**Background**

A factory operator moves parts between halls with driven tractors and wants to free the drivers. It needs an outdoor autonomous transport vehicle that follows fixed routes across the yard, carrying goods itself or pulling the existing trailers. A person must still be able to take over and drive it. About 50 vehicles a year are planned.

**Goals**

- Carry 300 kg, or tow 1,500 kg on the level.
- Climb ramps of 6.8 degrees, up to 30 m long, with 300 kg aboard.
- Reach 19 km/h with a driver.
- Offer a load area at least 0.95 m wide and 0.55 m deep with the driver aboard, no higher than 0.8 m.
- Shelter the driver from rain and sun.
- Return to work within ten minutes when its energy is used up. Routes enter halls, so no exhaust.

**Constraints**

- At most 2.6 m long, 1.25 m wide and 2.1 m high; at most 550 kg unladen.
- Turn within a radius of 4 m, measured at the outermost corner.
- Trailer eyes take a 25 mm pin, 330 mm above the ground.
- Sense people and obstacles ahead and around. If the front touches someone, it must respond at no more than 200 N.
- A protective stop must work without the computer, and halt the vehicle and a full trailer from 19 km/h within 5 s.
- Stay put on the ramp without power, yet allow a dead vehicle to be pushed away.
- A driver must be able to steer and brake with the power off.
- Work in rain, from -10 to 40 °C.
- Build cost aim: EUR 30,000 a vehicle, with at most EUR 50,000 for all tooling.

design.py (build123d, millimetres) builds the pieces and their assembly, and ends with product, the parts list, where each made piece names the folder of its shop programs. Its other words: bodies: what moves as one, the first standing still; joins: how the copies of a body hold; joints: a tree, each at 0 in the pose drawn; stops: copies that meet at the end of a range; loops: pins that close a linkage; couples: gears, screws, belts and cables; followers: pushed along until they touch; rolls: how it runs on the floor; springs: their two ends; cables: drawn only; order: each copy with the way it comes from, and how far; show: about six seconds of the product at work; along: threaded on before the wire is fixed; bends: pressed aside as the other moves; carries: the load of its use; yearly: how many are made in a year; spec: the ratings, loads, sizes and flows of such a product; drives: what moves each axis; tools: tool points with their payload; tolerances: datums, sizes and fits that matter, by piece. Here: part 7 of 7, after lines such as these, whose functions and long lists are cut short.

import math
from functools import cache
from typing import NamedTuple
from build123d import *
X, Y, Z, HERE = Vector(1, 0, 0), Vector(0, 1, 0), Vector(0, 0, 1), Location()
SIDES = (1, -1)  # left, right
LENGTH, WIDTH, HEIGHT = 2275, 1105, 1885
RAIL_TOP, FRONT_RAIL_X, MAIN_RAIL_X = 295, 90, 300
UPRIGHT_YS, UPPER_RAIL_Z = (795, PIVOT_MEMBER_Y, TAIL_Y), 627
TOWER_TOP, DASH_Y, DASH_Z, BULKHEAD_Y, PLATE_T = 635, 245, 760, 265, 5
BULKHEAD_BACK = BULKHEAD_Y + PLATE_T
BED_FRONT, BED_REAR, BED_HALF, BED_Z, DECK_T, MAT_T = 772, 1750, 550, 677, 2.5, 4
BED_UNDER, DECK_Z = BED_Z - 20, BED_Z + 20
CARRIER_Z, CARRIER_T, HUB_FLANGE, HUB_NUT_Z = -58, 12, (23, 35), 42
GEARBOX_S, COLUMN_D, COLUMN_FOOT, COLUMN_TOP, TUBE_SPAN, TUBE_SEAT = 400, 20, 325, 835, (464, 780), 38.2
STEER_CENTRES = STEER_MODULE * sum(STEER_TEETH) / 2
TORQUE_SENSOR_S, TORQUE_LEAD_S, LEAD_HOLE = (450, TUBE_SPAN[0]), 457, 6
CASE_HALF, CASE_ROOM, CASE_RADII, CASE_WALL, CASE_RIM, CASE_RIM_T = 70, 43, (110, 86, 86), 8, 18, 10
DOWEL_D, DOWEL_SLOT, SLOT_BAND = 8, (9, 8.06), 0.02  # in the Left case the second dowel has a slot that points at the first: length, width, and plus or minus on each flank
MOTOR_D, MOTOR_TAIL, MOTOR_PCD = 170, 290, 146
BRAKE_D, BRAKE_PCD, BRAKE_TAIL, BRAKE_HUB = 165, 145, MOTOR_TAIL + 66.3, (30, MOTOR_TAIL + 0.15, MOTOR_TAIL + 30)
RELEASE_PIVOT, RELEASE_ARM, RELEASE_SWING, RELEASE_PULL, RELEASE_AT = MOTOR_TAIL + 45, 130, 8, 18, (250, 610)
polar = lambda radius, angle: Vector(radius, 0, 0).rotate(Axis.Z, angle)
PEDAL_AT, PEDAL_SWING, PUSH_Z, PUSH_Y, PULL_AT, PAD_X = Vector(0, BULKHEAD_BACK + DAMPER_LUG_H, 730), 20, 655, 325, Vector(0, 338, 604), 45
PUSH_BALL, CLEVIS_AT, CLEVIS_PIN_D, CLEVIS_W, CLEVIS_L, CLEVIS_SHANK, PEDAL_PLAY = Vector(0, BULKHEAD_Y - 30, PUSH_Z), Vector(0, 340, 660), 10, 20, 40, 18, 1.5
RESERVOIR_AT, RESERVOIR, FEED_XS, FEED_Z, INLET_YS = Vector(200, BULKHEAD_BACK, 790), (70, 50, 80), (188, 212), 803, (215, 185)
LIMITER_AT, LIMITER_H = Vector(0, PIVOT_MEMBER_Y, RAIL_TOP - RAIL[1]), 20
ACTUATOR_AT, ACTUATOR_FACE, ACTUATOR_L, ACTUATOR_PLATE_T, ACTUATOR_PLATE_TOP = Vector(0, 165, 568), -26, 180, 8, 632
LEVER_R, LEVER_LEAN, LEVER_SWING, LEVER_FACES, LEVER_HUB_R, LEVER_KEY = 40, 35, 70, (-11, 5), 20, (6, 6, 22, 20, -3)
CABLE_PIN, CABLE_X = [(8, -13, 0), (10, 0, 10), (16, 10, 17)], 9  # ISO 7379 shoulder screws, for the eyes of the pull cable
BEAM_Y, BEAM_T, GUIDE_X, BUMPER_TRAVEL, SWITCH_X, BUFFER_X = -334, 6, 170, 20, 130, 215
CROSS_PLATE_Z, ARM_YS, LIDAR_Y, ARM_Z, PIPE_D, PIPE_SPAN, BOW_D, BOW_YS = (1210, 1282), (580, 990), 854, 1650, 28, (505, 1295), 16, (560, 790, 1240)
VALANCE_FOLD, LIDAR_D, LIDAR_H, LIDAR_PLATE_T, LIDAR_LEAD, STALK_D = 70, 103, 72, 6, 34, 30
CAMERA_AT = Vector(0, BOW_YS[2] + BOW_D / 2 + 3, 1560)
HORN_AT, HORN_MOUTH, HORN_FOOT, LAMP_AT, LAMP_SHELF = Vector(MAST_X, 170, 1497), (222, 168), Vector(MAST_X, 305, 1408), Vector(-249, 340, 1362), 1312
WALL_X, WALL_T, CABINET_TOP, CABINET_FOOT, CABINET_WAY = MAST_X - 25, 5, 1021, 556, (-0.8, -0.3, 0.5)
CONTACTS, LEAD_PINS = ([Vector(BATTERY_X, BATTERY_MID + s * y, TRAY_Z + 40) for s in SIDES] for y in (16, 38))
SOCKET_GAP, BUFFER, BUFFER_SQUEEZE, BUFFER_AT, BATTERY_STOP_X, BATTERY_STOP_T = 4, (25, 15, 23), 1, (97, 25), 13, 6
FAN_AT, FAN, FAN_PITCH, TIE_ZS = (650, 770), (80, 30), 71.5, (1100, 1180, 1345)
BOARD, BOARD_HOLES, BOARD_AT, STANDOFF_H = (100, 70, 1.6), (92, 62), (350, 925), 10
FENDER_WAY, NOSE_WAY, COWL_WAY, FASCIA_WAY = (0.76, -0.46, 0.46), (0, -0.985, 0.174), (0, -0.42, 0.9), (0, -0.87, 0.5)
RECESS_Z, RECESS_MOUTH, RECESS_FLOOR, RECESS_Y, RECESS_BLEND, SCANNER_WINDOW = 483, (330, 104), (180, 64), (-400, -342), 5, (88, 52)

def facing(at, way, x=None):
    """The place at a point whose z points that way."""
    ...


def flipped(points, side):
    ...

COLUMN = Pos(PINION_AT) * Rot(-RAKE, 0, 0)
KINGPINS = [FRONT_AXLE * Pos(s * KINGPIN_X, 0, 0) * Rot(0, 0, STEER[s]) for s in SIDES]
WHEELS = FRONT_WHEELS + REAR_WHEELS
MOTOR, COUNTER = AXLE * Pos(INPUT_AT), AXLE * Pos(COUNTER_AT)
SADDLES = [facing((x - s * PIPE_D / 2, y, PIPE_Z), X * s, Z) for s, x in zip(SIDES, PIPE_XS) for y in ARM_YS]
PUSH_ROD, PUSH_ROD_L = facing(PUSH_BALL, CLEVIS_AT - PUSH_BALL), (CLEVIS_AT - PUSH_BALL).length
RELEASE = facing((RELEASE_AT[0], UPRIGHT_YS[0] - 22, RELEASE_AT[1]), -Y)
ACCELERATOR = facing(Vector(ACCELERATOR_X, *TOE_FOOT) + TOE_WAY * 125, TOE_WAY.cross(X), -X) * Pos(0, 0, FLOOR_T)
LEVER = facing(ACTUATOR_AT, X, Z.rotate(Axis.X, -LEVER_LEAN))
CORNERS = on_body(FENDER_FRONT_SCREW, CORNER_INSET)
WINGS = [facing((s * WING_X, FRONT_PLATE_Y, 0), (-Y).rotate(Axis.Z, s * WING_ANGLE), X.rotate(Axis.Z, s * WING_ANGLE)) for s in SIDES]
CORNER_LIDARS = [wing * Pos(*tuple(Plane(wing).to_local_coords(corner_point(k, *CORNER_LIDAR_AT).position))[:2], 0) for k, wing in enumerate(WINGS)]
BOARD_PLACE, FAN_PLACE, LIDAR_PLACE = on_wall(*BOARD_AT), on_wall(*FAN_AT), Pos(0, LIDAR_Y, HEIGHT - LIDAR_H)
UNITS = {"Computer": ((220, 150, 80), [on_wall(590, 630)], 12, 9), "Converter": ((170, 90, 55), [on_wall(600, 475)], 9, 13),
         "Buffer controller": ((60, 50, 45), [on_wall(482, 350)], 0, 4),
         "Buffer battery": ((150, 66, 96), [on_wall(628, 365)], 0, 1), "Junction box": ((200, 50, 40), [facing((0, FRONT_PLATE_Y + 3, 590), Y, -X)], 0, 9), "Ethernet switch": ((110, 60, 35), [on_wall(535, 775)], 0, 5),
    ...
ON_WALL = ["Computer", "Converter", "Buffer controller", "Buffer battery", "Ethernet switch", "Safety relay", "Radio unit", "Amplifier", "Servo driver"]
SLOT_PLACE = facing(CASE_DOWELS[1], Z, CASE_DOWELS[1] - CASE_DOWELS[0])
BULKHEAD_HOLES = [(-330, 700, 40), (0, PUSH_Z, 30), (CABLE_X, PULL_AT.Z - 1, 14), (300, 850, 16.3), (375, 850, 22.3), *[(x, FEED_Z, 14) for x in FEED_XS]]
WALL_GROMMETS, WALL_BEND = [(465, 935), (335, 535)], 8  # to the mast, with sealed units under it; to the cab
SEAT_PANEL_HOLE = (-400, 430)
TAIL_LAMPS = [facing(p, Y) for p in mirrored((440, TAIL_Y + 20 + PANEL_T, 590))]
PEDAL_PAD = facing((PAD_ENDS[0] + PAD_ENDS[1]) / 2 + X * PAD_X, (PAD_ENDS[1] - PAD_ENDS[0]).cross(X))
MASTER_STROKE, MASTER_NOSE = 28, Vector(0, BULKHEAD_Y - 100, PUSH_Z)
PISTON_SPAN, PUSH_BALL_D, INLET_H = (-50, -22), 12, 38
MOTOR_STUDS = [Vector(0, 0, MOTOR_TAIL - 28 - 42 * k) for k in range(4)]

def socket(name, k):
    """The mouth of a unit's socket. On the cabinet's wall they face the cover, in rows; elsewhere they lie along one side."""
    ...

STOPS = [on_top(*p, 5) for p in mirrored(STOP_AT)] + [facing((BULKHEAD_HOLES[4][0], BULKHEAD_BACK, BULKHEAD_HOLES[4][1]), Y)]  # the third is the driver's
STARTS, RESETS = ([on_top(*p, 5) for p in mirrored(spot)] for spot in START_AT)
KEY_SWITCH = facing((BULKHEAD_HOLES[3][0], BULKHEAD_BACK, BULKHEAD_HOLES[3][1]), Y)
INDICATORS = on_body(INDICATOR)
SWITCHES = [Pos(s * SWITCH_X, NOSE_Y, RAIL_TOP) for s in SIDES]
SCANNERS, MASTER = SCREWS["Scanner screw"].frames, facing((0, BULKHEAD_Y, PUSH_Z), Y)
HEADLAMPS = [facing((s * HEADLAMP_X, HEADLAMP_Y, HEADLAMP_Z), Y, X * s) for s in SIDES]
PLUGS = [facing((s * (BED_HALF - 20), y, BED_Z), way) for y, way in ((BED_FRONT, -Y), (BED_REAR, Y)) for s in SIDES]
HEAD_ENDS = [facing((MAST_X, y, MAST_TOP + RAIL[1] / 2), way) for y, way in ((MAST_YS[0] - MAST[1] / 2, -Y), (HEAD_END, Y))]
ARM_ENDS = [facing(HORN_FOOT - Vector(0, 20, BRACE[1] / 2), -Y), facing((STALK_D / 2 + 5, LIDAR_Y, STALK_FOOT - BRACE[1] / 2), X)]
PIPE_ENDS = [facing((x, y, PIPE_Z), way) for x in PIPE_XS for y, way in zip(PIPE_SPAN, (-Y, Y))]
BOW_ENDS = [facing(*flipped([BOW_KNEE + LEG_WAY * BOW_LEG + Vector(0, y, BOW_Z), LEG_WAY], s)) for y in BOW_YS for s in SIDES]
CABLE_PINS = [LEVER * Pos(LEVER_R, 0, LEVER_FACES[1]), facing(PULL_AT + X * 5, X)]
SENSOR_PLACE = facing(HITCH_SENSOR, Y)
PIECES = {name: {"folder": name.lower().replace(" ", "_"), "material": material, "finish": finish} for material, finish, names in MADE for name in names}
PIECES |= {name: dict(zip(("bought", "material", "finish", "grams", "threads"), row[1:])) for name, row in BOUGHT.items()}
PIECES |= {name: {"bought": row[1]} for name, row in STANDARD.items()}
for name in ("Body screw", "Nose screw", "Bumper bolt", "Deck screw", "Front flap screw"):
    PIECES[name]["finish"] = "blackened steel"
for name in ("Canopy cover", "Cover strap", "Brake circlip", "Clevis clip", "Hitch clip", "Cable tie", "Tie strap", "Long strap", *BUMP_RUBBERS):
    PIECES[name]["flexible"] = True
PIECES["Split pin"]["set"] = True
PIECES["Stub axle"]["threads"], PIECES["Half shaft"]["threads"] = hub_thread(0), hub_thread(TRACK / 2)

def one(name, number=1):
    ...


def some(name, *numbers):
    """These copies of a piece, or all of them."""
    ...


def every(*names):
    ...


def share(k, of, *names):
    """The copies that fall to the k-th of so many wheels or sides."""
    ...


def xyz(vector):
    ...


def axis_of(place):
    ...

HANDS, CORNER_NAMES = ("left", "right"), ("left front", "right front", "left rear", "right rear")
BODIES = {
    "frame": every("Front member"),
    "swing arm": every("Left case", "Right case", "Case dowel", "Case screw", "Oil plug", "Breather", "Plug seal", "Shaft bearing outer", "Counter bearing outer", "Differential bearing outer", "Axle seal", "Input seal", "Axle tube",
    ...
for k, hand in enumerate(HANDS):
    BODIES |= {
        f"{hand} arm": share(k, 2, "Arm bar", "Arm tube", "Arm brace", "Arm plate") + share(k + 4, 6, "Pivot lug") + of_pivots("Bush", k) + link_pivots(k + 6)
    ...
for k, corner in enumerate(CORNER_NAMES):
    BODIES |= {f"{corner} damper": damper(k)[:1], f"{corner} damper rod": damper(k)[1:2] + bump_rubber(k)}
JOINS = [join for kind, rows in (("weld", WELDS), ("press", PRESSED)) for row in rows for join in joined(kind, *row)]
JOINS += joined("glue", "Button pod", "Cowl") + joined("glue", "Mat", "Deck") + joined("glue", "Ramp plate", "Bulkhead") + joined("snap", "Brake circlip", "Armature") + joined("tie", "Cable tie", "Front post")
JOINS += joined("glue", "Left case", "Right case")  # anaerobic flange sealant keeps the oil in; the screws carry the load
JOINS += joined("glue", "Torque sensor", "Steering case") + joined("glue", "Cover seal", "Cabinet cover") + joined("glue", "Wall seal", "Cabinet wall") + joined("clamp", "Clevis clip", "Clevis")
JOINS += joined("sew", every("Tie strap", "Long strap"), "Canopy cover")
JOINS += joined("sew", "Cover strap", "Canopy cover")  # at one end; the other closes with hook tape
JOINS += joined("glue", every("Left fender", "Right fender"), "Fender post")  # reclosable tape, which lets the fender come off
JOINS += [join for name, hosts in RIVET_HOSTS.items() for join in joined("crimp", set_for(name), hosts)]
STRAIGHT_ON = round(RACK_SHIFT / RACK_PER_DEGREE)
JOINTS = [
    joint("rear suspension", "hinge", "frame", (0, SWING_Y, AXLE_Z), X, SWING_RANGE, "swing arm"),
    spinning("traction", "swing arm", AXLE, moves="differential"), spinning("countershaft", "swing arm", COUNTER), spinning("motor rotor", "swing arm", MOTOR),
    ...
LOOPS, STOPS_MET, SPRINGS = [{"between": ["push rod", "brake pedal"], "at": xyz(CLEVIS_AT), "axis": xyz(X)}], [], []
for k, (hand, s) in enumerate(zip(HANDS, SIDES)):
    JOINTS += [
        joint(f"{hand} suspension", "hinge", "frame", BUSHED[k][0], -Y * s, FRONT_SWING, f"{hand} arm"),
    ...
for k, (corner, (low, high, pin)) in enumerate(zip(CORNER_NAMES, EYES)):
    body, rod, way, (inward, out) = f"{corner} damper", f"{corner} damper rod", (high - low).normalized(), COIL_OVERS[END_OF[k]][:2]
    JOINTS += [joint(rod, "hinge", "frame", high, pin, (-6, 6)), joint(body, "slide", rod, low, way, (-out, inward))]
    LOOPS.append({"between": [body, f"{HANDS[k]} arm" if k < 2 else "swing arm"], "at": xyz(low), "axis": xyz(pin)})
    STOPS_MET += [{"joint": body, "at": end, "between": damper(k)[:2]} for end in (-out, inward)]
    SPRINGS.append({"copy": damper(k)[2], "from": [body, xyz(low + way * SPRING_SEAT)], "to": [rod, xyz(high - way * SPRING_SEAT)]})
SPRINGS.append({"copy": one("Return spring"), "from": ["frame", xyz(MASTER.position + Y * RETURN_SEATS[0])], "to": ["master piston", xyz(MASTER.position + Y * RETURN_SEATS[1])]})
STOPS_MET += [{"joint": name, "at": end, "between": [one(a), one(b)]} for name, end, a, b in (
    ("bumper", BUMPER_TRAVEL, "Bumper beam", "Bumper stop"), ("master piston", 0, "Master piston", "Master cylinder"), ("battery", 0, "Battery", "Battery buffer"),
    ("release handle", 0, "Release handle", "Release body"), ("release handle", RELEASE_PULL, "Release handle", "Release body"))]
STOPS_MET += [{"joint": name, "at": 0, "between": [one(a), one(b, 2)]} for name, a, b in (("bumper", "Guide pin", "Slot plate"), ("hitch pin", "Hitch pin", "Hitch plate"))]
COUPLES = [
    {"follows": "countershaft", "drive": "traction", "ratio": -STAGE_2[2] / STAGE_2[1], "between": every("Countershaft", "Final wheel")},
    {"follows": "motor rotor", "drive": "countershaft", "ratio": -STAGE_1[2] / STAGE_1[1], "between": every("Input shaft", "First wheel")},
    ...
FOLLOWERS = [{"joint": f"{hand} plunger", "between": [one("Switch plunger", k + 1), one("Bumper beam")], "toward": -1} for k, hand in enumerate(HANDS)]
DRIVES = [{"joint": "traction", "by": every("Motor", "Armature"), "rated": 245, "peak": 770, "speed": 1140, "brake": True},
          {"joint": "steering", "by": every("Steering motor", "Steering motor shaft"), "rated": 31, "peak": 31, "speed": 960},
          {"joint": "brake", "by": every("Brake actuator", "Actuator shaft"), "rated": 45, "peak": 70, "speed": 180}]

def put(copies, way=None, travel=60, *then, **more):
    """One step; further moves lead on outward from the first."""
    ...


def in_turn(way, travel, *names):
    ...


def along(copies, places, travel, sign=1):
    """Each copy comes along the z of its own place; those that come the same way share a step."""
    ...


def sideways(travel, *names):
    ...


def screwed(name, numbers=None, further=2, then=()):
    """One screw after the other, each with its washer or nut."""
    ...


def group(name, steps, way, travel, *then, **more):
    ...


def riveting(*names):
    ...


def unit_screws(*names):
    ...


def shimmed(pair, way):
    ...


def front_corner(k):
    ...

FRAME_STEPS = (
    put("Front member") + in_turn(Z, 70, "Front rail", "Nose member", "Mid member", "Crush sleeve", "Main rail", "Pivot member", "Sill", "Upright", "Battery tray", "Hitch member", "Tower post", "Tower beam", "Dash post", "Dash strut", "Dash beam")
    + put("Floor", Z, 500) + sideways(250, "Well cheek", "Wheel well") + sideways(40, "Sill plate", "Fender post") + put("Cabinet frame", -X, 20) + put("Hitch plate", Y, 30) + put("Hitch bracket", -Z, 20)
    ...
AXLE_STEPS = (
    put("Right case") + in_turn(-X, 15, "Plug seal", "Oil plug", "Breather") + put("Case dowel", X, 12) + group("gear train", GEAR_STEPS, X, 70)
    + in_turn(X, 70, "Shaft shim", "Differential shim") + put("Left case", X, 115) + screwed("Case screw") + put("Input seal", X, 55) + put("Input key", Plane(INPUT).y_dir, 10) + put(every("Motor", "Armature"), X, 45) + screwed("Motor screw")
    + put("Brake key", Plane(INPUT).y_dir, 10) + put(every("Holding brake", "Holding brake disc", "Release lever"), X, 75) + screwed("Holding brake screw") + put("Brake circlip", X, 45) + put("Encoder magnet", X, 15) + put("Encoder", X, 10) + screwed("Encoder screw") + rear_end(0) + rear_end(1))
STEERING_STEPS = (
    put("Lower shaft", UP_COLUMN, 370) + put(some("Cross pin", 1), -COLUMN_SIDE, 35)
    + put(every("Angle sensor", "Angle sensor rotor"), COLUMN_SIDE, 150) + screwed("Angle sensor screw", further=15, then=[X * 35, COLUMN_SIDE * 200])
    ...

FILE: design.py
BRAKE_STEPS = (
    put(every("Master cylinder", "Master piston", "Push rod", "Return spring"), -Y, 62, Z * 45, -Y * 40, Z * 300) + screwed("Master cylinder screw") + put("Brake switch", -Y, 12, Z * 300)
    + in_turn(axis_of(PUSH_ROD), 30, "Clevis nut", "Clevis") + put("Reservoir", Y, 30, Z * 150) + screwed("Reservoir screw") + put("Pressure limiter", -Z, 20) + screwed("Limiter screw")
    + put(every("Brake actuator", "Actuator shaft"), -X, 400) + screwed("Actuator screw") + put("Lever key", Plane(LEVER).y_dir, 10) + put("Brake lever", X, 25) + put("Lever set screw", -Plane(LEVER).x_dir, 15) + put(some("Cable pin", 1), X, 15)
    + group("pedal", put("Brake pedal") + put("Pedal boss", X, 20) + put("Pedal sleeve", X, 30) + put("Pedal pad", axis_of(PEDAL_PAD), 10) + put(some("Cable pin", 2), X, 15), Y, 120) + screwed("Pedal bolt")
    + put(every("Clevis pin", "Clevis clip"), -X, 30, turn={"at": xyz(CLEVIS_AT), "axis": xyz(X), "angle": 35})
    + put(every("Accelerator", "Treadle"), axis_of(ACCELERATOR), 60) + screwed("Accelerator screw", further=45))
BUMPER_STEPS = (
    [step for k, s in enumerate(SIDES) for step in put(share(k, 2, "Bumper switch", "Switch plunger"), X * s, 60)] + screwed("Switch screw") + put("Guide pin", Y, 100)
    + in_turn(-Y, 50, "Bumper spring", "Bumper beam") + screwed("Guide screw") + group("bumper skin", put("Bumper") + put("Bumper plug", Z, 15) + riveting("Bumper bolt"), -Y, 100) + screwed("Bumper bolt"))

ELECTRIC_STEPS = (
    put("Traction controller", -X, 280) + in_turn(Z, 420, "Contactor", "Main fuse", "Battery socket") + put("Inertial unit", -Z, 40) + in_turn(Y, 50, "Touch screen", "Junction box")
    + unit_screws("Touch screen") + screwed("Box screw") + screwed("Socket screw")
    + [step for k in (0, 1) for near, far in [share(k, 2, "Buffer nut")] for step in group(f"buffer {k + 1}", put(share(k, 2, "Battery buffer", "Buffer stud")) + put(near, -X, 20), X, 30) + put(far, -X, 10)]
    + put("Battery runner", Z, 10, X * 520) + screwed("Runner screw") + in_turn(Y, 40, "Key switch", "Bulkhead grommet", "Ramp plate") + put(some("Button nut", 5), -Y, 35)
    + put(some("Stop button", 3) + some("Stop button head", 3), Y, 60) + put(some("Stop button nut", 3), -Y, 50)
    + group("pin sensor", put("Hitch sensor") + put(some("Hitch nut", 1), -Y, 25), Y, 30) + put(some("Hitch nut", 2), -Y, 15)
    + group("seat front", put("Seat panel") + put("Panel grommet", -Y, 10), -Y, 40) + screwed("Seat panel screw")
    + put(every("Release body", "Release handle"), -Y, 70) + put(some("Button nut", 6), Y, 65)
    + put(every("Nose scanner", "Scanner window"), -Y, 30) + [step for k in (0, 1) for step in put(share(k, 2, "Corner lidar", "Corner lidar window"), axis_of(WINGS[k]), 100)] + screwed("Scanner screw", further=45)
    + put("Headlamp", -Y, 30) + screwed("Headlamp screw"))
MAST_STEPS = (
    group("mast", put("Mast rung") + put("Front post", -Y, 10) + put("Rear post", Y, 10) + put("Mast foot", -Z, 10) + in_turn(Z, 10, "Mast head", "Canopy arm") + put("Lidar arm", X, 10) + along("Saddle plate", SADDLES, 10) + put("Mast brace", X, 50) + put("Horn arm", -Y, 10)
          + riveting("Cross plate screw", "Wall screw"), Z, 800)
    + screwed("Mast bolt")
    + group("cabinet", put("Cabinet wall") + in_turn(-X, 20, "Wall seal", "Standoff", "Wall grommet", "Mast grommet", "Interface board", "Cabinet fan", *ON_WALL) + screwed("Board screw") + screwed("Fan screw") + unit_screws(*ON_WALL), Z, 320, -X * 500) + screwed("Wall screw", further=45)
    + put("Cross plate", -X, 10) + screwed("Cross plate screw") + put("Lamp shelf", -Y, 20) + put("Clamp plate", Y, 20) + screwed("Lamp shelf screw") + put(every("Signal lamp", "Signal lens"), -Y, 100) + screwed("Lamp screw")
    + put("Loudspeaker", -Y, 150) + screwed("Horn screw", further=35)
    + group("canopy frame", put(some("Canopy bow", 1)) + put(some("Bow riser", 1, 4), -Z, 30) + put("Canopy pipe", Y, 70) + put(some("Bow riser", 2, 5), Y, 520) + put(some("Bow riser", 3, 6), Y, 70)
            + put(some("Canopy bow", 2, 3), Z, 30) + put("Hem rod", -Z, 60) + put("Camera bracket", Y, 10) + put("Rear camera", Y, 10) + screwed("Camera screw")
            + along("Pipe plug", PIPE_ENDS, 12) + along("Bow plug", BOW_ENDS, 12), Z, 200)
    + along("Saddle", SADDLES, 35) + screwed("Pipe bolt") + put("Canopy cover", Z, 180) + put("Cover strap", -Z, 30)
    + group("lidar head", put("Lidar stalk") + put("Lidar plate", Z, 10) + put("Stalk pin", -Z, 12) + put(every("Lidar", "Lidar window"), Z, 10) + screwed("Lidar screw"), Z, 110) + screwed("Stalk screw", further=35)
    + along("Head plug", HEAD_ENDS, 16) + along("Arm plug", ARM_ENDS, 12) + put("Cable tie", in_place="tied") + put(every("Tie strap", "Long strap"), in_place="tied"))
UP_TOP = axis_of(STOPS[0])
BODY_STEPS = (
    [step for copy, place in zip(some("Tube plug"), PLUGS) for step in put(copy, axis_of(place), 16)] + along(every("Left corner", "Right corner"), CORNERS, 60) + screwed("Inner screw", (3, 4)) + put("Nose", NOSE_WAY, 200)
    + group("dash top", put("Cowl") + in_turn(UP_TOP, 60, "Button pod", "Start button", "Reset button", *[share(k, 2, "Stop button", "Stop button head") for k in (0, 1)])
            + in_turn(-UP_TOP, 50, some("Stop button nut", 1, 2), some("Button nut", 1, 2, 3, 4)), -Y, 30, Vector(COWL_WAY) * 250) + screwed("Inner screw", (1, 2)) + put("Fascia", FASCIA_WAY, 80)
    + [step for k, (hand, s) in enumerate(zip(HANDS, SIDES)) for out in [axis_of(INDICATORS[k])] for step in
       group(f"{hand} wing", put(f"{hand.title()} fender") + put(some("Indicator", k + 1), out, 20) + put(some("Lamp nut", k + 1), -out, 15), flipped([FENDER_WAY], s)[0], 300)] + screwed("Body screw") + screwed("Nose screw")
    + put("Mid panel", -X, 10) + screwed("Mid panel screw") + group("cabinet lid", put("Cabinet cover") + put("Cover seal", (0, -1, -0.3), 20), (-1, 0, 0.2), 400) + screwed("Cabinet screw")
    + put("Left panel", X, 10) + put("Right panel", -X, 10) + sideways(10, "Rear panel") + screwed("Side screw")
    + group("tail", put("Tail panel") + put("Tail lamp", Y, 20) + in_turn(-Y, 15, some("Lamp nut", 3, 4), "Rear flap", some("Flap strip", 3, 4)) + screwed("Rear flap screw"), Y, 90) + screwed("Tail screw")
    + put("Front flap", Y, 10, -Z * 120) + put(some("Flap strip", 1, 2), Y, 10, -Z * 120) + screwed("Front flap screw")
    + group("battery pack", put("Battery") + put("Battery hatch", X, 10) + screwed("Hatch screw"), X, 520) + [step for k in (0, 1) for step in put(share(k, 2, "Latch", "Latch cam"), -X, 50, Z * 150)] + screwed("Lock screw")
    + group("load bed", put("Deck") + in_turn(Z, 10, "Mat", "Seat") + screwed("Seat screw"), Z, 20, Y * 1000) + screwed("Deck screw") + put("Hitch pin", Z, 90) + put("Hitch clip", -X, 50))
WHEEL_STEPS = [step for k, place in enumerate(WHEELS) for out in [axis_of(place)] for step in put(share(k, 4, "Wheel", "Tyre"), out, 160) + put(share(k, 4, "Wheel nut"), out, 30)]
ORDER = (FRAME_STEPS + ELECTRIC_STEPS + BUMPER_STEPS + BRAKE_STEPS + put(every("Rack housing", "Rack bar", "Rack pinion"), X, 400) + screwed("Rack screw", further=45) + STEERING_STEPS + front_corner(0) + front_corner(1)
         + group("rear axle", AXLE_STEPS, -Z, 400) + shimmed(4, -Z) + shimmed(5, -Z) + screwed("Swing bolt") + screwed("Damper bolt", (3, 4), further=25) + WHEEL_STEPS + MAST_STEPS + BODY_STEPS)


# ---------------------------------------------------------------- harness
def run(start, *turns, body="frame"):
    """A cable's corners from a point on; a turn gives the coordinates that change, or is a point."""
    points = [Vector(start)]
    for turn in turns:
        points.append(Vector(*[turn.get(axis, value) for axis, value in zip("xyz", points[-1])]) if isinstance(turn, dict) else Vector(turn))
    return [(body, point) for point in points]


def leaving(place, length, *turns, body="frame"):
    return run(place.position, place.position + axis_of(place) * length, *turns, body=body)


def plug(name, k, length, *turns, copy=0):
    return leaving(UNITS[name][1][copy] * socket(name, k), length, *turns)


def lane(k):
    """In the cabinet each cable keeps to a plane of its own, 65 or more before its sockets: room for a plug and a bend."""
    return to(x=-350 - 3 * k)


def wall_plug(name, k, own, *turns, copy=0):
    return run((UNITS[name][1][copy] * socket(name, k)).position, lane(own), *turns)


def board_plug(k, own, *turns):
    return run((BOARD_PLACE * Pos(BOARD_PLUGS[k] + Z * (STANDOFF_H + BOARD[2]))).position, lane(own), *turns)


def way_through(hole, k, *turns):
    """The k-th place in a grommet, from the cabinet outward."""
    place, radius, count, (before, after) = GROMMET_WAYS[hole]
    return run(*[(place * Pos(polar(radius, 360 * k / count) + Z * z)).position for z in (-before, after)], *turns)


def up_mast(k, y, *turns):
    """A cable leaves the cabinet downward, so that rain drips off its loop, and then climbs the front post."""
    return way_through("mast", k, to(z=WALL_GROMMETS[0][1] - 70), to(y=y), *turns)


def cable(d, first, last, finish="black rubber", hangs=False):
    """Joins two runs that start at its terminals, and rounds the corners to 3.3 diameters. Between two bodies it hangs free in a bow."""
    corners, through = first + last[::-1], []
    free = len(first) - 1 if first[-1][0] != last[-1][0] else None
    ways = [(b[1] - a[1]).normalized() for a, b in zip(corners, corners[1:])]
    for k, (body, point) in enumerate(corners):
        before, after = ways[max(k - 1, 0)], ways[min(k, len(ways) - 1)]
        if free is not None and k in (free, free + 1):
            before = after = before if k == free else after
        back = 3.3 * d * math.tan(math.radians(before.get_angle(after) / 2))
        through += [[body, xyz(point + way * s * back), xyz(way)] for s, way in ((-1, before), (1, after))[back < 0.5:]]
    return {"d": d, "finish": finish, "through": through}


to = dict
GROMMET_WAYS = {"front": (facing((BULKHEAD_HOLES[0][0], BULKHEAD_Y, BULKHEAD_HOLES[0][1]), -Y), 12, 9, (45, 65)), "rear": (facing((SEAT_PANEL_HOLE[0], UPRIGHT_YS[0] - 20, SEAT_PANEL_HOLE[1]), Y), 16, 10, (50, 62)),
                "mast": (facing((WALL_X, *WALL_GROMMETS[0]), X), 8, 4, (90, 58)), "cab": (facing((WALL_X, *WALL_GROMMETS[1]), X), 8, 7, (85, 30))}
BOARD_PLUGS = [Vector(x, y) for y in (-27, 27) for x in range(-33, 34, 11)][:13]
DOWN_COLUMN = lambda x, y, s, way: COLUMN * facing((x, y, s), way)
under = lambda place, depth, x=0: place * facing((x, 0, -depth), -Z)
lamp_back = lambda place, k: place * facing((18 * k, 0, 0), -Z)
controller = lambda k, height, *turns: plug("Traction controller", k, 40, to(z=height), *turns)
on_axle = lambda place, length: leaving(place, length, body="swing arm")
# A front brake hose is clipped along its knuckle up to the kingpin, so that steering bends it and doesn't pull it; from there it bows behind the spring to its clip on the frame
NIPPLE_R, KNUCKLE_CLIP, FRAME_CLIP = 124, Vector(0, -25, 90), Vector(FRONT_RAIL_X, 140, 420)
nipple = lambda k: leaving(WHEELS[k] * facing((-NIPPLE_R, 0, CARRIER_Z + CARRIER_T), -Z), 45, body=f"{HANDS[k]} knuckle" if k < 2 else "swing arm")
over_knuckle = lambda k: run(*[(KINGPINS[k] * Pos(0, y, KNUCKLE_CLIP.Z)).position for y in (-NIPPLE_R, KNUCKLE_CLIP.Y)], body=f"{HANDS[k]} knuckle")
junction = lambda k, height, *turns: plug("Junction box", k, 557 - height, *turns)
switch_lead = lambda k, x: run(SWITCHES[k].position + Vector(x, 20, 10), to(y=-150))
RED, ORANGE, BLUE = "red rubber", "orange rubber", "blue rubber"

# Supply rails. Each cable carries both leads of its load, but for the single cores of the 48 V rails and the Cabinet fan; the frame carries no current.
#   48 V, 250 A: Battery, Battery socket, Main fuse, Contactor, Traction controller (400 A), and on to the Motor's armature, all 35 mm2; 2.5 mm2 to its field.
#               The Motor draws 125 A at its rating, 145 A laden on 6.8 degrees and 385 A for seconds; its thermistor, in the field's cable, makes the controller cut back.
#   48 V, 40 A: the Main fuse's small fuse to the Converter's fuse box, and back to the controller's minus, 6 mm2; on to the two Servo drivers (30 A peak),
#               Steering motor and Brake actuator, 2.5 mm2, each with its encoder cores; and to the controller's key input, which pre-charges it before the Contactor closes.
#   12 V, 30 A: Converter, each way fused: Computer (with Radio unit and Touch screen), Ethernet switch, Safety relay, Interface board, Junction box, Amplifier, Cabinet fan.
#               The Buffer controller lies between this rail and the Buffer battery, which it charges at 13.6 V and switches in when the rail sags.
#   48 V, 30 W: made in the Ethernet switch, and sent over their data cables (PoE) to Lidar and Rear camera, which draw 11 W.
#   5 V, 0.5 A: made on the Interface board, for the Angle sensor and the Accelerator's two tracks; the steering's Servo driver feeds the Torque sensor.
# The Key switch stands at off, manual or automatic. Two of its poles lie in the stop loop, so that off stops the vehicle. The third tells the Buffer controller, which wakes the Converter;
# at off it has the Computer shut down, and 60 s later cuts off Converter and Buffer battery. The fourth takes the torque off the steering's Servo driver at manual.
# At automatic that driver drops the motor's torque, and the vehicle stops, once the Torque sensor feels 4 N m at the Steering wheel: 22 N on a hand that holds it, or is caught in it.
# The Traction controller reads the Encoder and lifts the Holding brake (48 V, 1 A), through a contact of the Safety relay; it won't drive while the brake's switch shows it released by hand.
# The Interface board switches Signal lamp and Tail lamps, reads Start buttons and Brake switch, which cancels traction, and joins Computer, drivers and Inertial unit by CAN.
# It also reads the Hitch sensor, whose leads share the right Tail lamp's cable. The sensor opens at the pin, so that a broken lead counts as a trailer; the Computer then takes no route with a ramp.
# The Computer reads the Reservoir's level switch, and the Amplifier plays its sound on the Loudspeaker. The Junction box feeds the three front scanners and switches Headlamps and Indicators.
# Key switch, Stop buttons and Bumper switches lie in series in both channels of the Safety relay's loop. With no help from the Computer it makes a stop of category 1 (IEC 60204-1).
# Its instant contacts drop the Contactor and have the brake's Servo driver ramp to 35 N m, or 50 bar: 2040 N in front and 900 N behind the limiter, which lock no wheel of the empty vehicle
# at a grip of 0.7, and stop the whole train from 19 km/h in 3.5 s. The steering works on until the delayed contacts take its torque off and open the Holding brake's coil, 4 s later.
# The relay closes again only on a Reset button, and only if the Contactor's mirror contact shows it open.
CABLES = [
    # traction
    cable(11, run(CONTACTS[1] - X * (SOCKET_GAP + 50), to(x=-60)), plug("Main fuse", 2, 38, to(x=-60)), RED),
    cable(11, plug("Main fuse", 1, 38, to(z=400)), plug("Contactor", 1, 40, to(z=400)), RED),
    cable(11, plug("Contactor", 0, 40, to(z=415)), controller(10, 415), RED),
    cable(11, run(CONTACTS[0] - X * (SOCKET_GAP + 50), to(x=-60), to(z=470)), controller(9, 470)),
    *[cable(d, controller(k, 575 - 12 * k, to(y=1135), to(x=40 - 20 * k)), on_axle(MOTOR * facing(stud + Vector(-5, 95), -X), 40), ORANGE) for k, (stud, d) in enumerate(zip(MOTOR_STUDS, (11, 11, 4, 4)))],
    cable(4, controller(4, 488, to(y=1135), to(x=170)), on_axle(MOTOR * facing((-38, 0, BRAKE_TAIL + 9), -X), 65)),
    cable(5, board_plug(0, 0, to(y=470, z=500)) + way_through("rear", 0), plug("Traction controller", 8, 20, to(z=425))),
    # stop circuit
    cable(4, wall_plug("Safety relay", 0, 18, to(z=480)) + way_through("rear", 1), plug("Contactor", 2, 25, to(z=445))),
    cable(4, wall_plug("Safety relay", 7, 24, to(z=470)) + way_through("rear", 6), plug("Traction controller", 5, 20, to(z=415))),
    cable(4, wall_plug("Safety relay", 8, 25, to(z=490)) + way_through("rear", 7, to(x=-437, y=900, z=500), to(y=1135), to(x=140)), on_axle(MOTOR * facing((-BRAKE_D / 2, 0, MOTOR_TAIL + 20), -X), 30)),
    *[cable(4, wall_plug("Safety relay", 5 + k, 22 + k), wall_plug("Servo driver", 3, 22 + k, copy=k), "yellow rubber") for k in (0, 1)],
    cable(4, wall_plug("Safety relay", 4, 21), wall_plug("Computer", 4, 21)),
    cable(4, wall_plug("Safety relay", 2, 19, to(y=400, z=710)) + way_through("front", 2, to(z=800)), leaving(under(STOPS[1], 47, -5), 35)),
    cable(4, leaving(under(STOPS[1], 47, 5), 30), leaving(under(STOPS[0], 47, -5), 30)),
    cable(4, leaving(KEY_SWITCH * facing((0, -4.5, -34), -Z), 25), leaving(under(STOPS[2], 47), 25)),
    cable(4, leaving(under(STOPS[0], 47, 5), 40, to(x=260, y=130, z=700), to(y=-20), to(z=610), to(x=SWITCH_X + 8, y=-150, z=400)), switch_lead(0, 8)),
    cable(4, switch_lead(0, -8), switch_lead(1, 0)),
    # supplies and data in the cabinet
    cable(6, wall_plug("Converter", 0, 32) + way_through("rear", 2), plug("Main fuse", 0, 25, to(z=440)), RED),
    cable(6, wall_plug("Converter", 8, 33, to(y=690)) + way_through("rear", 8), plug("Traction controller", 7, 21, to(z=395))),
    cable(4, wall_plug("Converter", 11, 34, to(y=690)) + way_through("rear", 9), plug("Traction controller", 6, 20, to(z=405)), RED),
    *[cable(2, wall_plug("Converter", 10, 35 + k), leaving(FAN_PLACE * facing((3 * k, -FAN[0] / 2, 10), -Y), 12, lane(35 + k)), finish) for k, finish in enumerate((RED, "black rubber"))],
    *[cable(6, wall_plug("Converter", k, k + 36), wall_plug(name, 1, k + 36, copy=copy), RED)
      for k, (name, copy) in enumerate((("Buffer controller", 0), ("Computer", 0), ("Ethernet switch", 0), ("Safety relay", 0), ("Servo driver", 0), ("Servo driver", 1)), 1)],
    cable(6, wall_plug("Buffer controller", 0, 45, to(y=526, z=310)), wall_plug("Buffer battery", 0, 45), RED),
    cable(3, wall_plug("Buffer controller", 3, 47), wall_plug("Computer", 7, 47)),
    cable(5, wall_plug("Converter", 7, 1), board_plug(1, 1), RED),
    cable(4, wall_plug("Converter", 12, 43), wall_plug("Amplifier", 0, 43), RED),
    cable(4, wall_plug("Computer", 6, 30), wall_plug("Amplifier", 1, 30)),
    cable(5, wall_plug("Computer", 0, 15), wall_plug("Ethernet switch", 0, 15), BLUE),
    cable(5, wall_plug("Computer", 2, 17), wall_plug("Radio unit", 0, 17), BLUE),
    cable(4, wall_plug("Computer", 3, 6), board_plug(2, 6)),
    *[cable(4, board_plug(3 + k, 2 + k), wall_plug("Servo driver", 0, 2 + k, copy=k)) for k in (0, 1)],
    # cab; the column's cables cross over the brake pedal
    cable(7, wall_plug("Servo driver", 2, 27, to(z=540)) + way_through("cab", 0, to(x=-150, y=305, z=600), to(z=785), to(x=88)), leaving(DOWN_COLUMN(-STEER_CENTRES, -38, 560, -Y), 60)),
    cable(4, board_plug(5, 4, to(z=560)) + way_through("cab", 2, to(x=-140, y=320, z=590), to(z=795), to(x=55), to(z=570)), leaving(DOWN_COLUMN(-35, 0, GEARBOX_S - 24, -Z), 70)),
    cable(3, wall_plug("Servo driver", 4, 49, to(z=560)) + way_through("cab", 3, to(x=-120, y=345, z=600), to(z=770), to(x=40, y=371)), leaving(DOWN_COLUMN(0, -TUBE_SEAT / 2, TORQUE_LEAD_S, -Y), 65)),
    cable(3, wall_plug("Computer", 8, 48) + way_through("cab", 1, to(x=-110, y=294, z=600), to(z=772)), leaving(facing(RESERVOIR_AT + Y * 24, -Z), 18)),
    cable(4, board_plug(6, 5, to(z=570)) + way_through("cab", 4), leaving(ACCELERATOR * facing((36, 60, 3), X), 24)),
    cable(5, wall_plug("Computer", 5, 29) + way_through("cab", 5, to(x=-130, y=281, z=600)), plug("Touch screen", 0, 120), BLUE),
    # front
    cable(7, wall_plug("Servo driver", 2, 28, to(y=385, z=700), copy=1) + way_through("front", 0, to(z=ACTUATOR_AT.Z)), leaving(facing(ACTUATOR_AT + X * (ACTUATOR_FACE - ACTUATOR_L), -X), 60)),
    cable(3, board_plug(8, 8, to(z=720)) + way_through("front", 7, to(x=-200, y=119, z=700), to(x=0)), leaving(facing(MASTER_NOSE - Y * 28, -Y), 18)),
    cable(5, wall_plug("Ethernet switch", 2, 16, to(y=400, z=700)) + way_through("front", 1, to(x=-260, y=130), to(y=-20), to(z=610), to(x=-10, z=420)), junction(5, 420), BLUE),
    cable(5, wall_plug("Converter", 9, 44, to(y=420, z=690)) + way_through("front", 6, to(x=-250, y=130), to(y=-20), to(z=590), to(x=22, z=400)), junction(3, 400), RED),
    cable(5, junction(4, 520, to(y=-230), to(x=0, z=RECESS_Z)), run(SCANNERS[0].position)),
    *[lead for k, s in enumerate(SIDES) for own in [lambda n: 8 * k + s * n] for lead in (
        cable(5, junction(own(0), 500), leaving(under(CORNER_LIDARS[k], 0), 55)),
        cable(3, junction(own(1), 530, to(y=-160), to(x=s * 250, z=640)), leaving(lamp_back(INDICATORS[k], s), 45)),
        cable(3, junction(own(2), 520, to(y=-130)), run(HEADLAMPS[k].position, to(y=-130))))],
    cable(4, wall_plug("Safety relay", 3, 20, to(y=400, z=720)) + way_through("front", 3, to(z=820), to(x=KEY_SWITCH.position.X - 3)), leaving(under(KEY_SWITCH, 34, -3), 34)),
    cable(3, wall_plug("Buffer controller", 2, 46, to(y=410, z=680)) + way_through("front", 8, to(x=-280, z=790), to(y=208, z=835), to(x=KEY_SWITCH.position.X + 3)), leaving(under(KEY_SWITCH, 34, 3), 28)),
    *[lead for k, (buttons, start) in enumerate(((STARTS, board_plug(7, 7, to(z=720))), (RESETS, wall_plug("Safety relay", 9, 26, to(y=400, z=700))))) for lead in (
        cable(3, start + way_through("front", 4 + k, to(z=830)), leaving(under(buttons[1], 30, -4), 45)),
        cable(3, leaving(under(buttons[1], 30, 4), 22, to(x=-200, y=175 + 6 * k)), leaving(under(buttons[0], 30), 22, to(x=200, y=175 + 6 * k))))],
    # mast
    cable(5, wall_plug("Ethernet switch", 3, 13) + up_mast(1, 414, to(z=1585), to(y=LIDAR_Y + LIDAR_LEAD)), run((LIDAR_PLACE * Pos(0, LIDAR_LEAD, 0)).position, to(z=1585))),
    cable(5, wall_plug("Ethernet switch", 4, 14) + up_mast(3, 421, to(z=CAMERA_AT.Z)), run(CAMERA_AT + Vector(-25, 20), to(x=-152))),
    cable(5, wall_plug("Amplifier", 2, 31, to(z=900)) + up_mast(2, 408, to(z=1420), to(x=-105, y=365, z=1450)), run(HORN_AT + Vector(42, 195), to(x=-105))),
    cable(4, board_plug(9, 9) + up_mast(0, 430, to(z=1320), to(y=455, z=LAMP_AT.Z)), run(LAMP_AT + Vector(5.5, 64), to(y=455))),
    # rear
    cable(4, board_plug(10, 10, to(y=470, z=900), to(z=460)) + way_through("rear", 3, to(x=-262, z=560), to(y=900, z=640), to(y=1460)), plug("Inertial unit", 0, 32)),
    *[cable(3, board_plug(11 + k, 11 + k, to(y=480, z=900), to(z=470)) + way_through("rear", 4 + k, to(x=-345 - 8 * k, z=560), to(y=900, z=585), to(y=1530), to(y=1560, z=480), to(y=1665)), leaving(lamp_back(TAIL_LAMPS[k], 1), 68, to(z=480))) for k in (0, 1)],
    cable(3, leaving(TAIL_LAMPS[1] * facing((18, 3.6, 0), -Z), 55, to(z=465)), run((SENSOR_PLACE * Pos(0, 0, -15)).position, to(y=1678), to(z=465))),
    # steel-braided PTFE brake hoses, which swell 0.2 cm3 a metre, the reservoir's EPDM hoses, the release cable and the actuator's pull cable; clips, swaged eyes and adjusters aren't drawn
    *[cable(6, run((s * 16, 212, PUSH_Z), to(x=s * 45), to(z=FRAME_CLIP.Z), to(y=FRAME_CLIP.Y), to(x=s * FRAME_CLIP.X)), nipple(k) + over_knuckle(k), "stainless steel") for k, s in enumerate(SIDES)],
    cable(6, run((16, 236, PUSH_Z), to(x=45), to(z=LIMITER_AT.Z - LIMITER_H / 2), to(y=900)), run(LIMITER_AT - Vector(0, 71, LIMITER_H / 2), to(y=970)), "stainless steel"),
    *[cable(6, run(LIMITER_AT + Vector(s * 20, -16, -LIMITER_H / 2), to(x=s * 378), to(y=1100)), nipple(k + 2), "stainless steel") for k, s in enumerate(SIDES)],
    *[cable(9, run((x, BULKHEAD_BACK - 20, FEED_Z), to(y=y)), run((0, y, PUSH_Z + INLET_H), to(z=750))) for x, y in zip(FEED_XS, INLET_YS)],
    cable(5, run((RELEASE * Pos(0, 0, -40)).position, body="release handle") + leaving(under(RELEASE, 60), 60, to(x=130, y=1040), to(y=1135)),
          run((MOTOR * Pos(0, RELEASE_ARM, RELEASE_PIVOT - 6)).position, body="release lever") + on_axle(MOTOR * facing((0, RELEASE_ARM, MOTOR_TAIL + 2), -Z), 40)),
    {"d": 3, "finish": "steel", "through": [[body, [CABLE_X, *xyz(pin.position)[1:]], xyz(Y)] for body, pin in zip(("brake lever", "brake pedal"), CABLE_PINS)]}]

product = {
    "name": "Outdoor autonomous transport vehicle", "yearly": 50, "pieces": PIECES, "bodies": BODIES, "joins": JOINS, "joints": JOINTS, "stops": STOPS_MET, "loops": LOOPS,
    "couples": COUPLES, "followers": FOLLOWERS, "springs": SPRINGS, "bends": [every("Hitch clip", "Hitch pin")], "drives": DRIVES, "cables": CABLES, "order": ORDER,
    "rolls": {"along": [0, -1, 0], "wheels": [[f"{corner} wheel", one("Tyre", k + 1)] for k, corner in enumerate(CORNER_NAMES)], "driven_by": "left rear wheel"},
    "tools": [{"on": one("Mat"), "at": [0, (BED_FRONT + BED_REAR) / 2, DECK_Z + DECK_T + MAT_T], "payload_kg": 300}],
    "carries": [{"on": every("Deck"), "newtons": 2950}],
    "tolerances": {"Left case": {"features": [{"at": xyz((SLOT_PLACE * Pos(0, s * DOWEL_SLOT[1] / 2, CASE_RIM_T / 2)).position), "place": SLOT_BAND} for s in SIDES]}},
    "show": [{"move": {"steering": STRAIGHT_ON}, "seconds": 0.8}, {"light": True, "seconds": 0.4}, {"move": {"traction": 360}, "seconds": 2},
             {"move": {"brake": LEVER_SWING}, "seconds": 0.5}, {"move": {"steering": STRAIGHT_ON - 310, "brake": 0}, "seconds": 0.8},
             {"move": {"steering": STRAIGHT_ON + 310}, "seconds": 1.2}, {"move": {"steering": 0}, "seconds": 0.6}],
    # It tows 1500 kg on the level (390 N rolling), or carries 300 kg up 6.8 degrees (1060 N). The hitch's load is the pull of a brisk start with that train
    "spec": {"size": [LENGTH, WIDTH, HEIGHT], "grams": 483000, "volts": 48, "watts": 5000, "loads": [{"on": one("Hitch pin"), "newtons": 2050, "way": [0, 1, 0]}]},
}
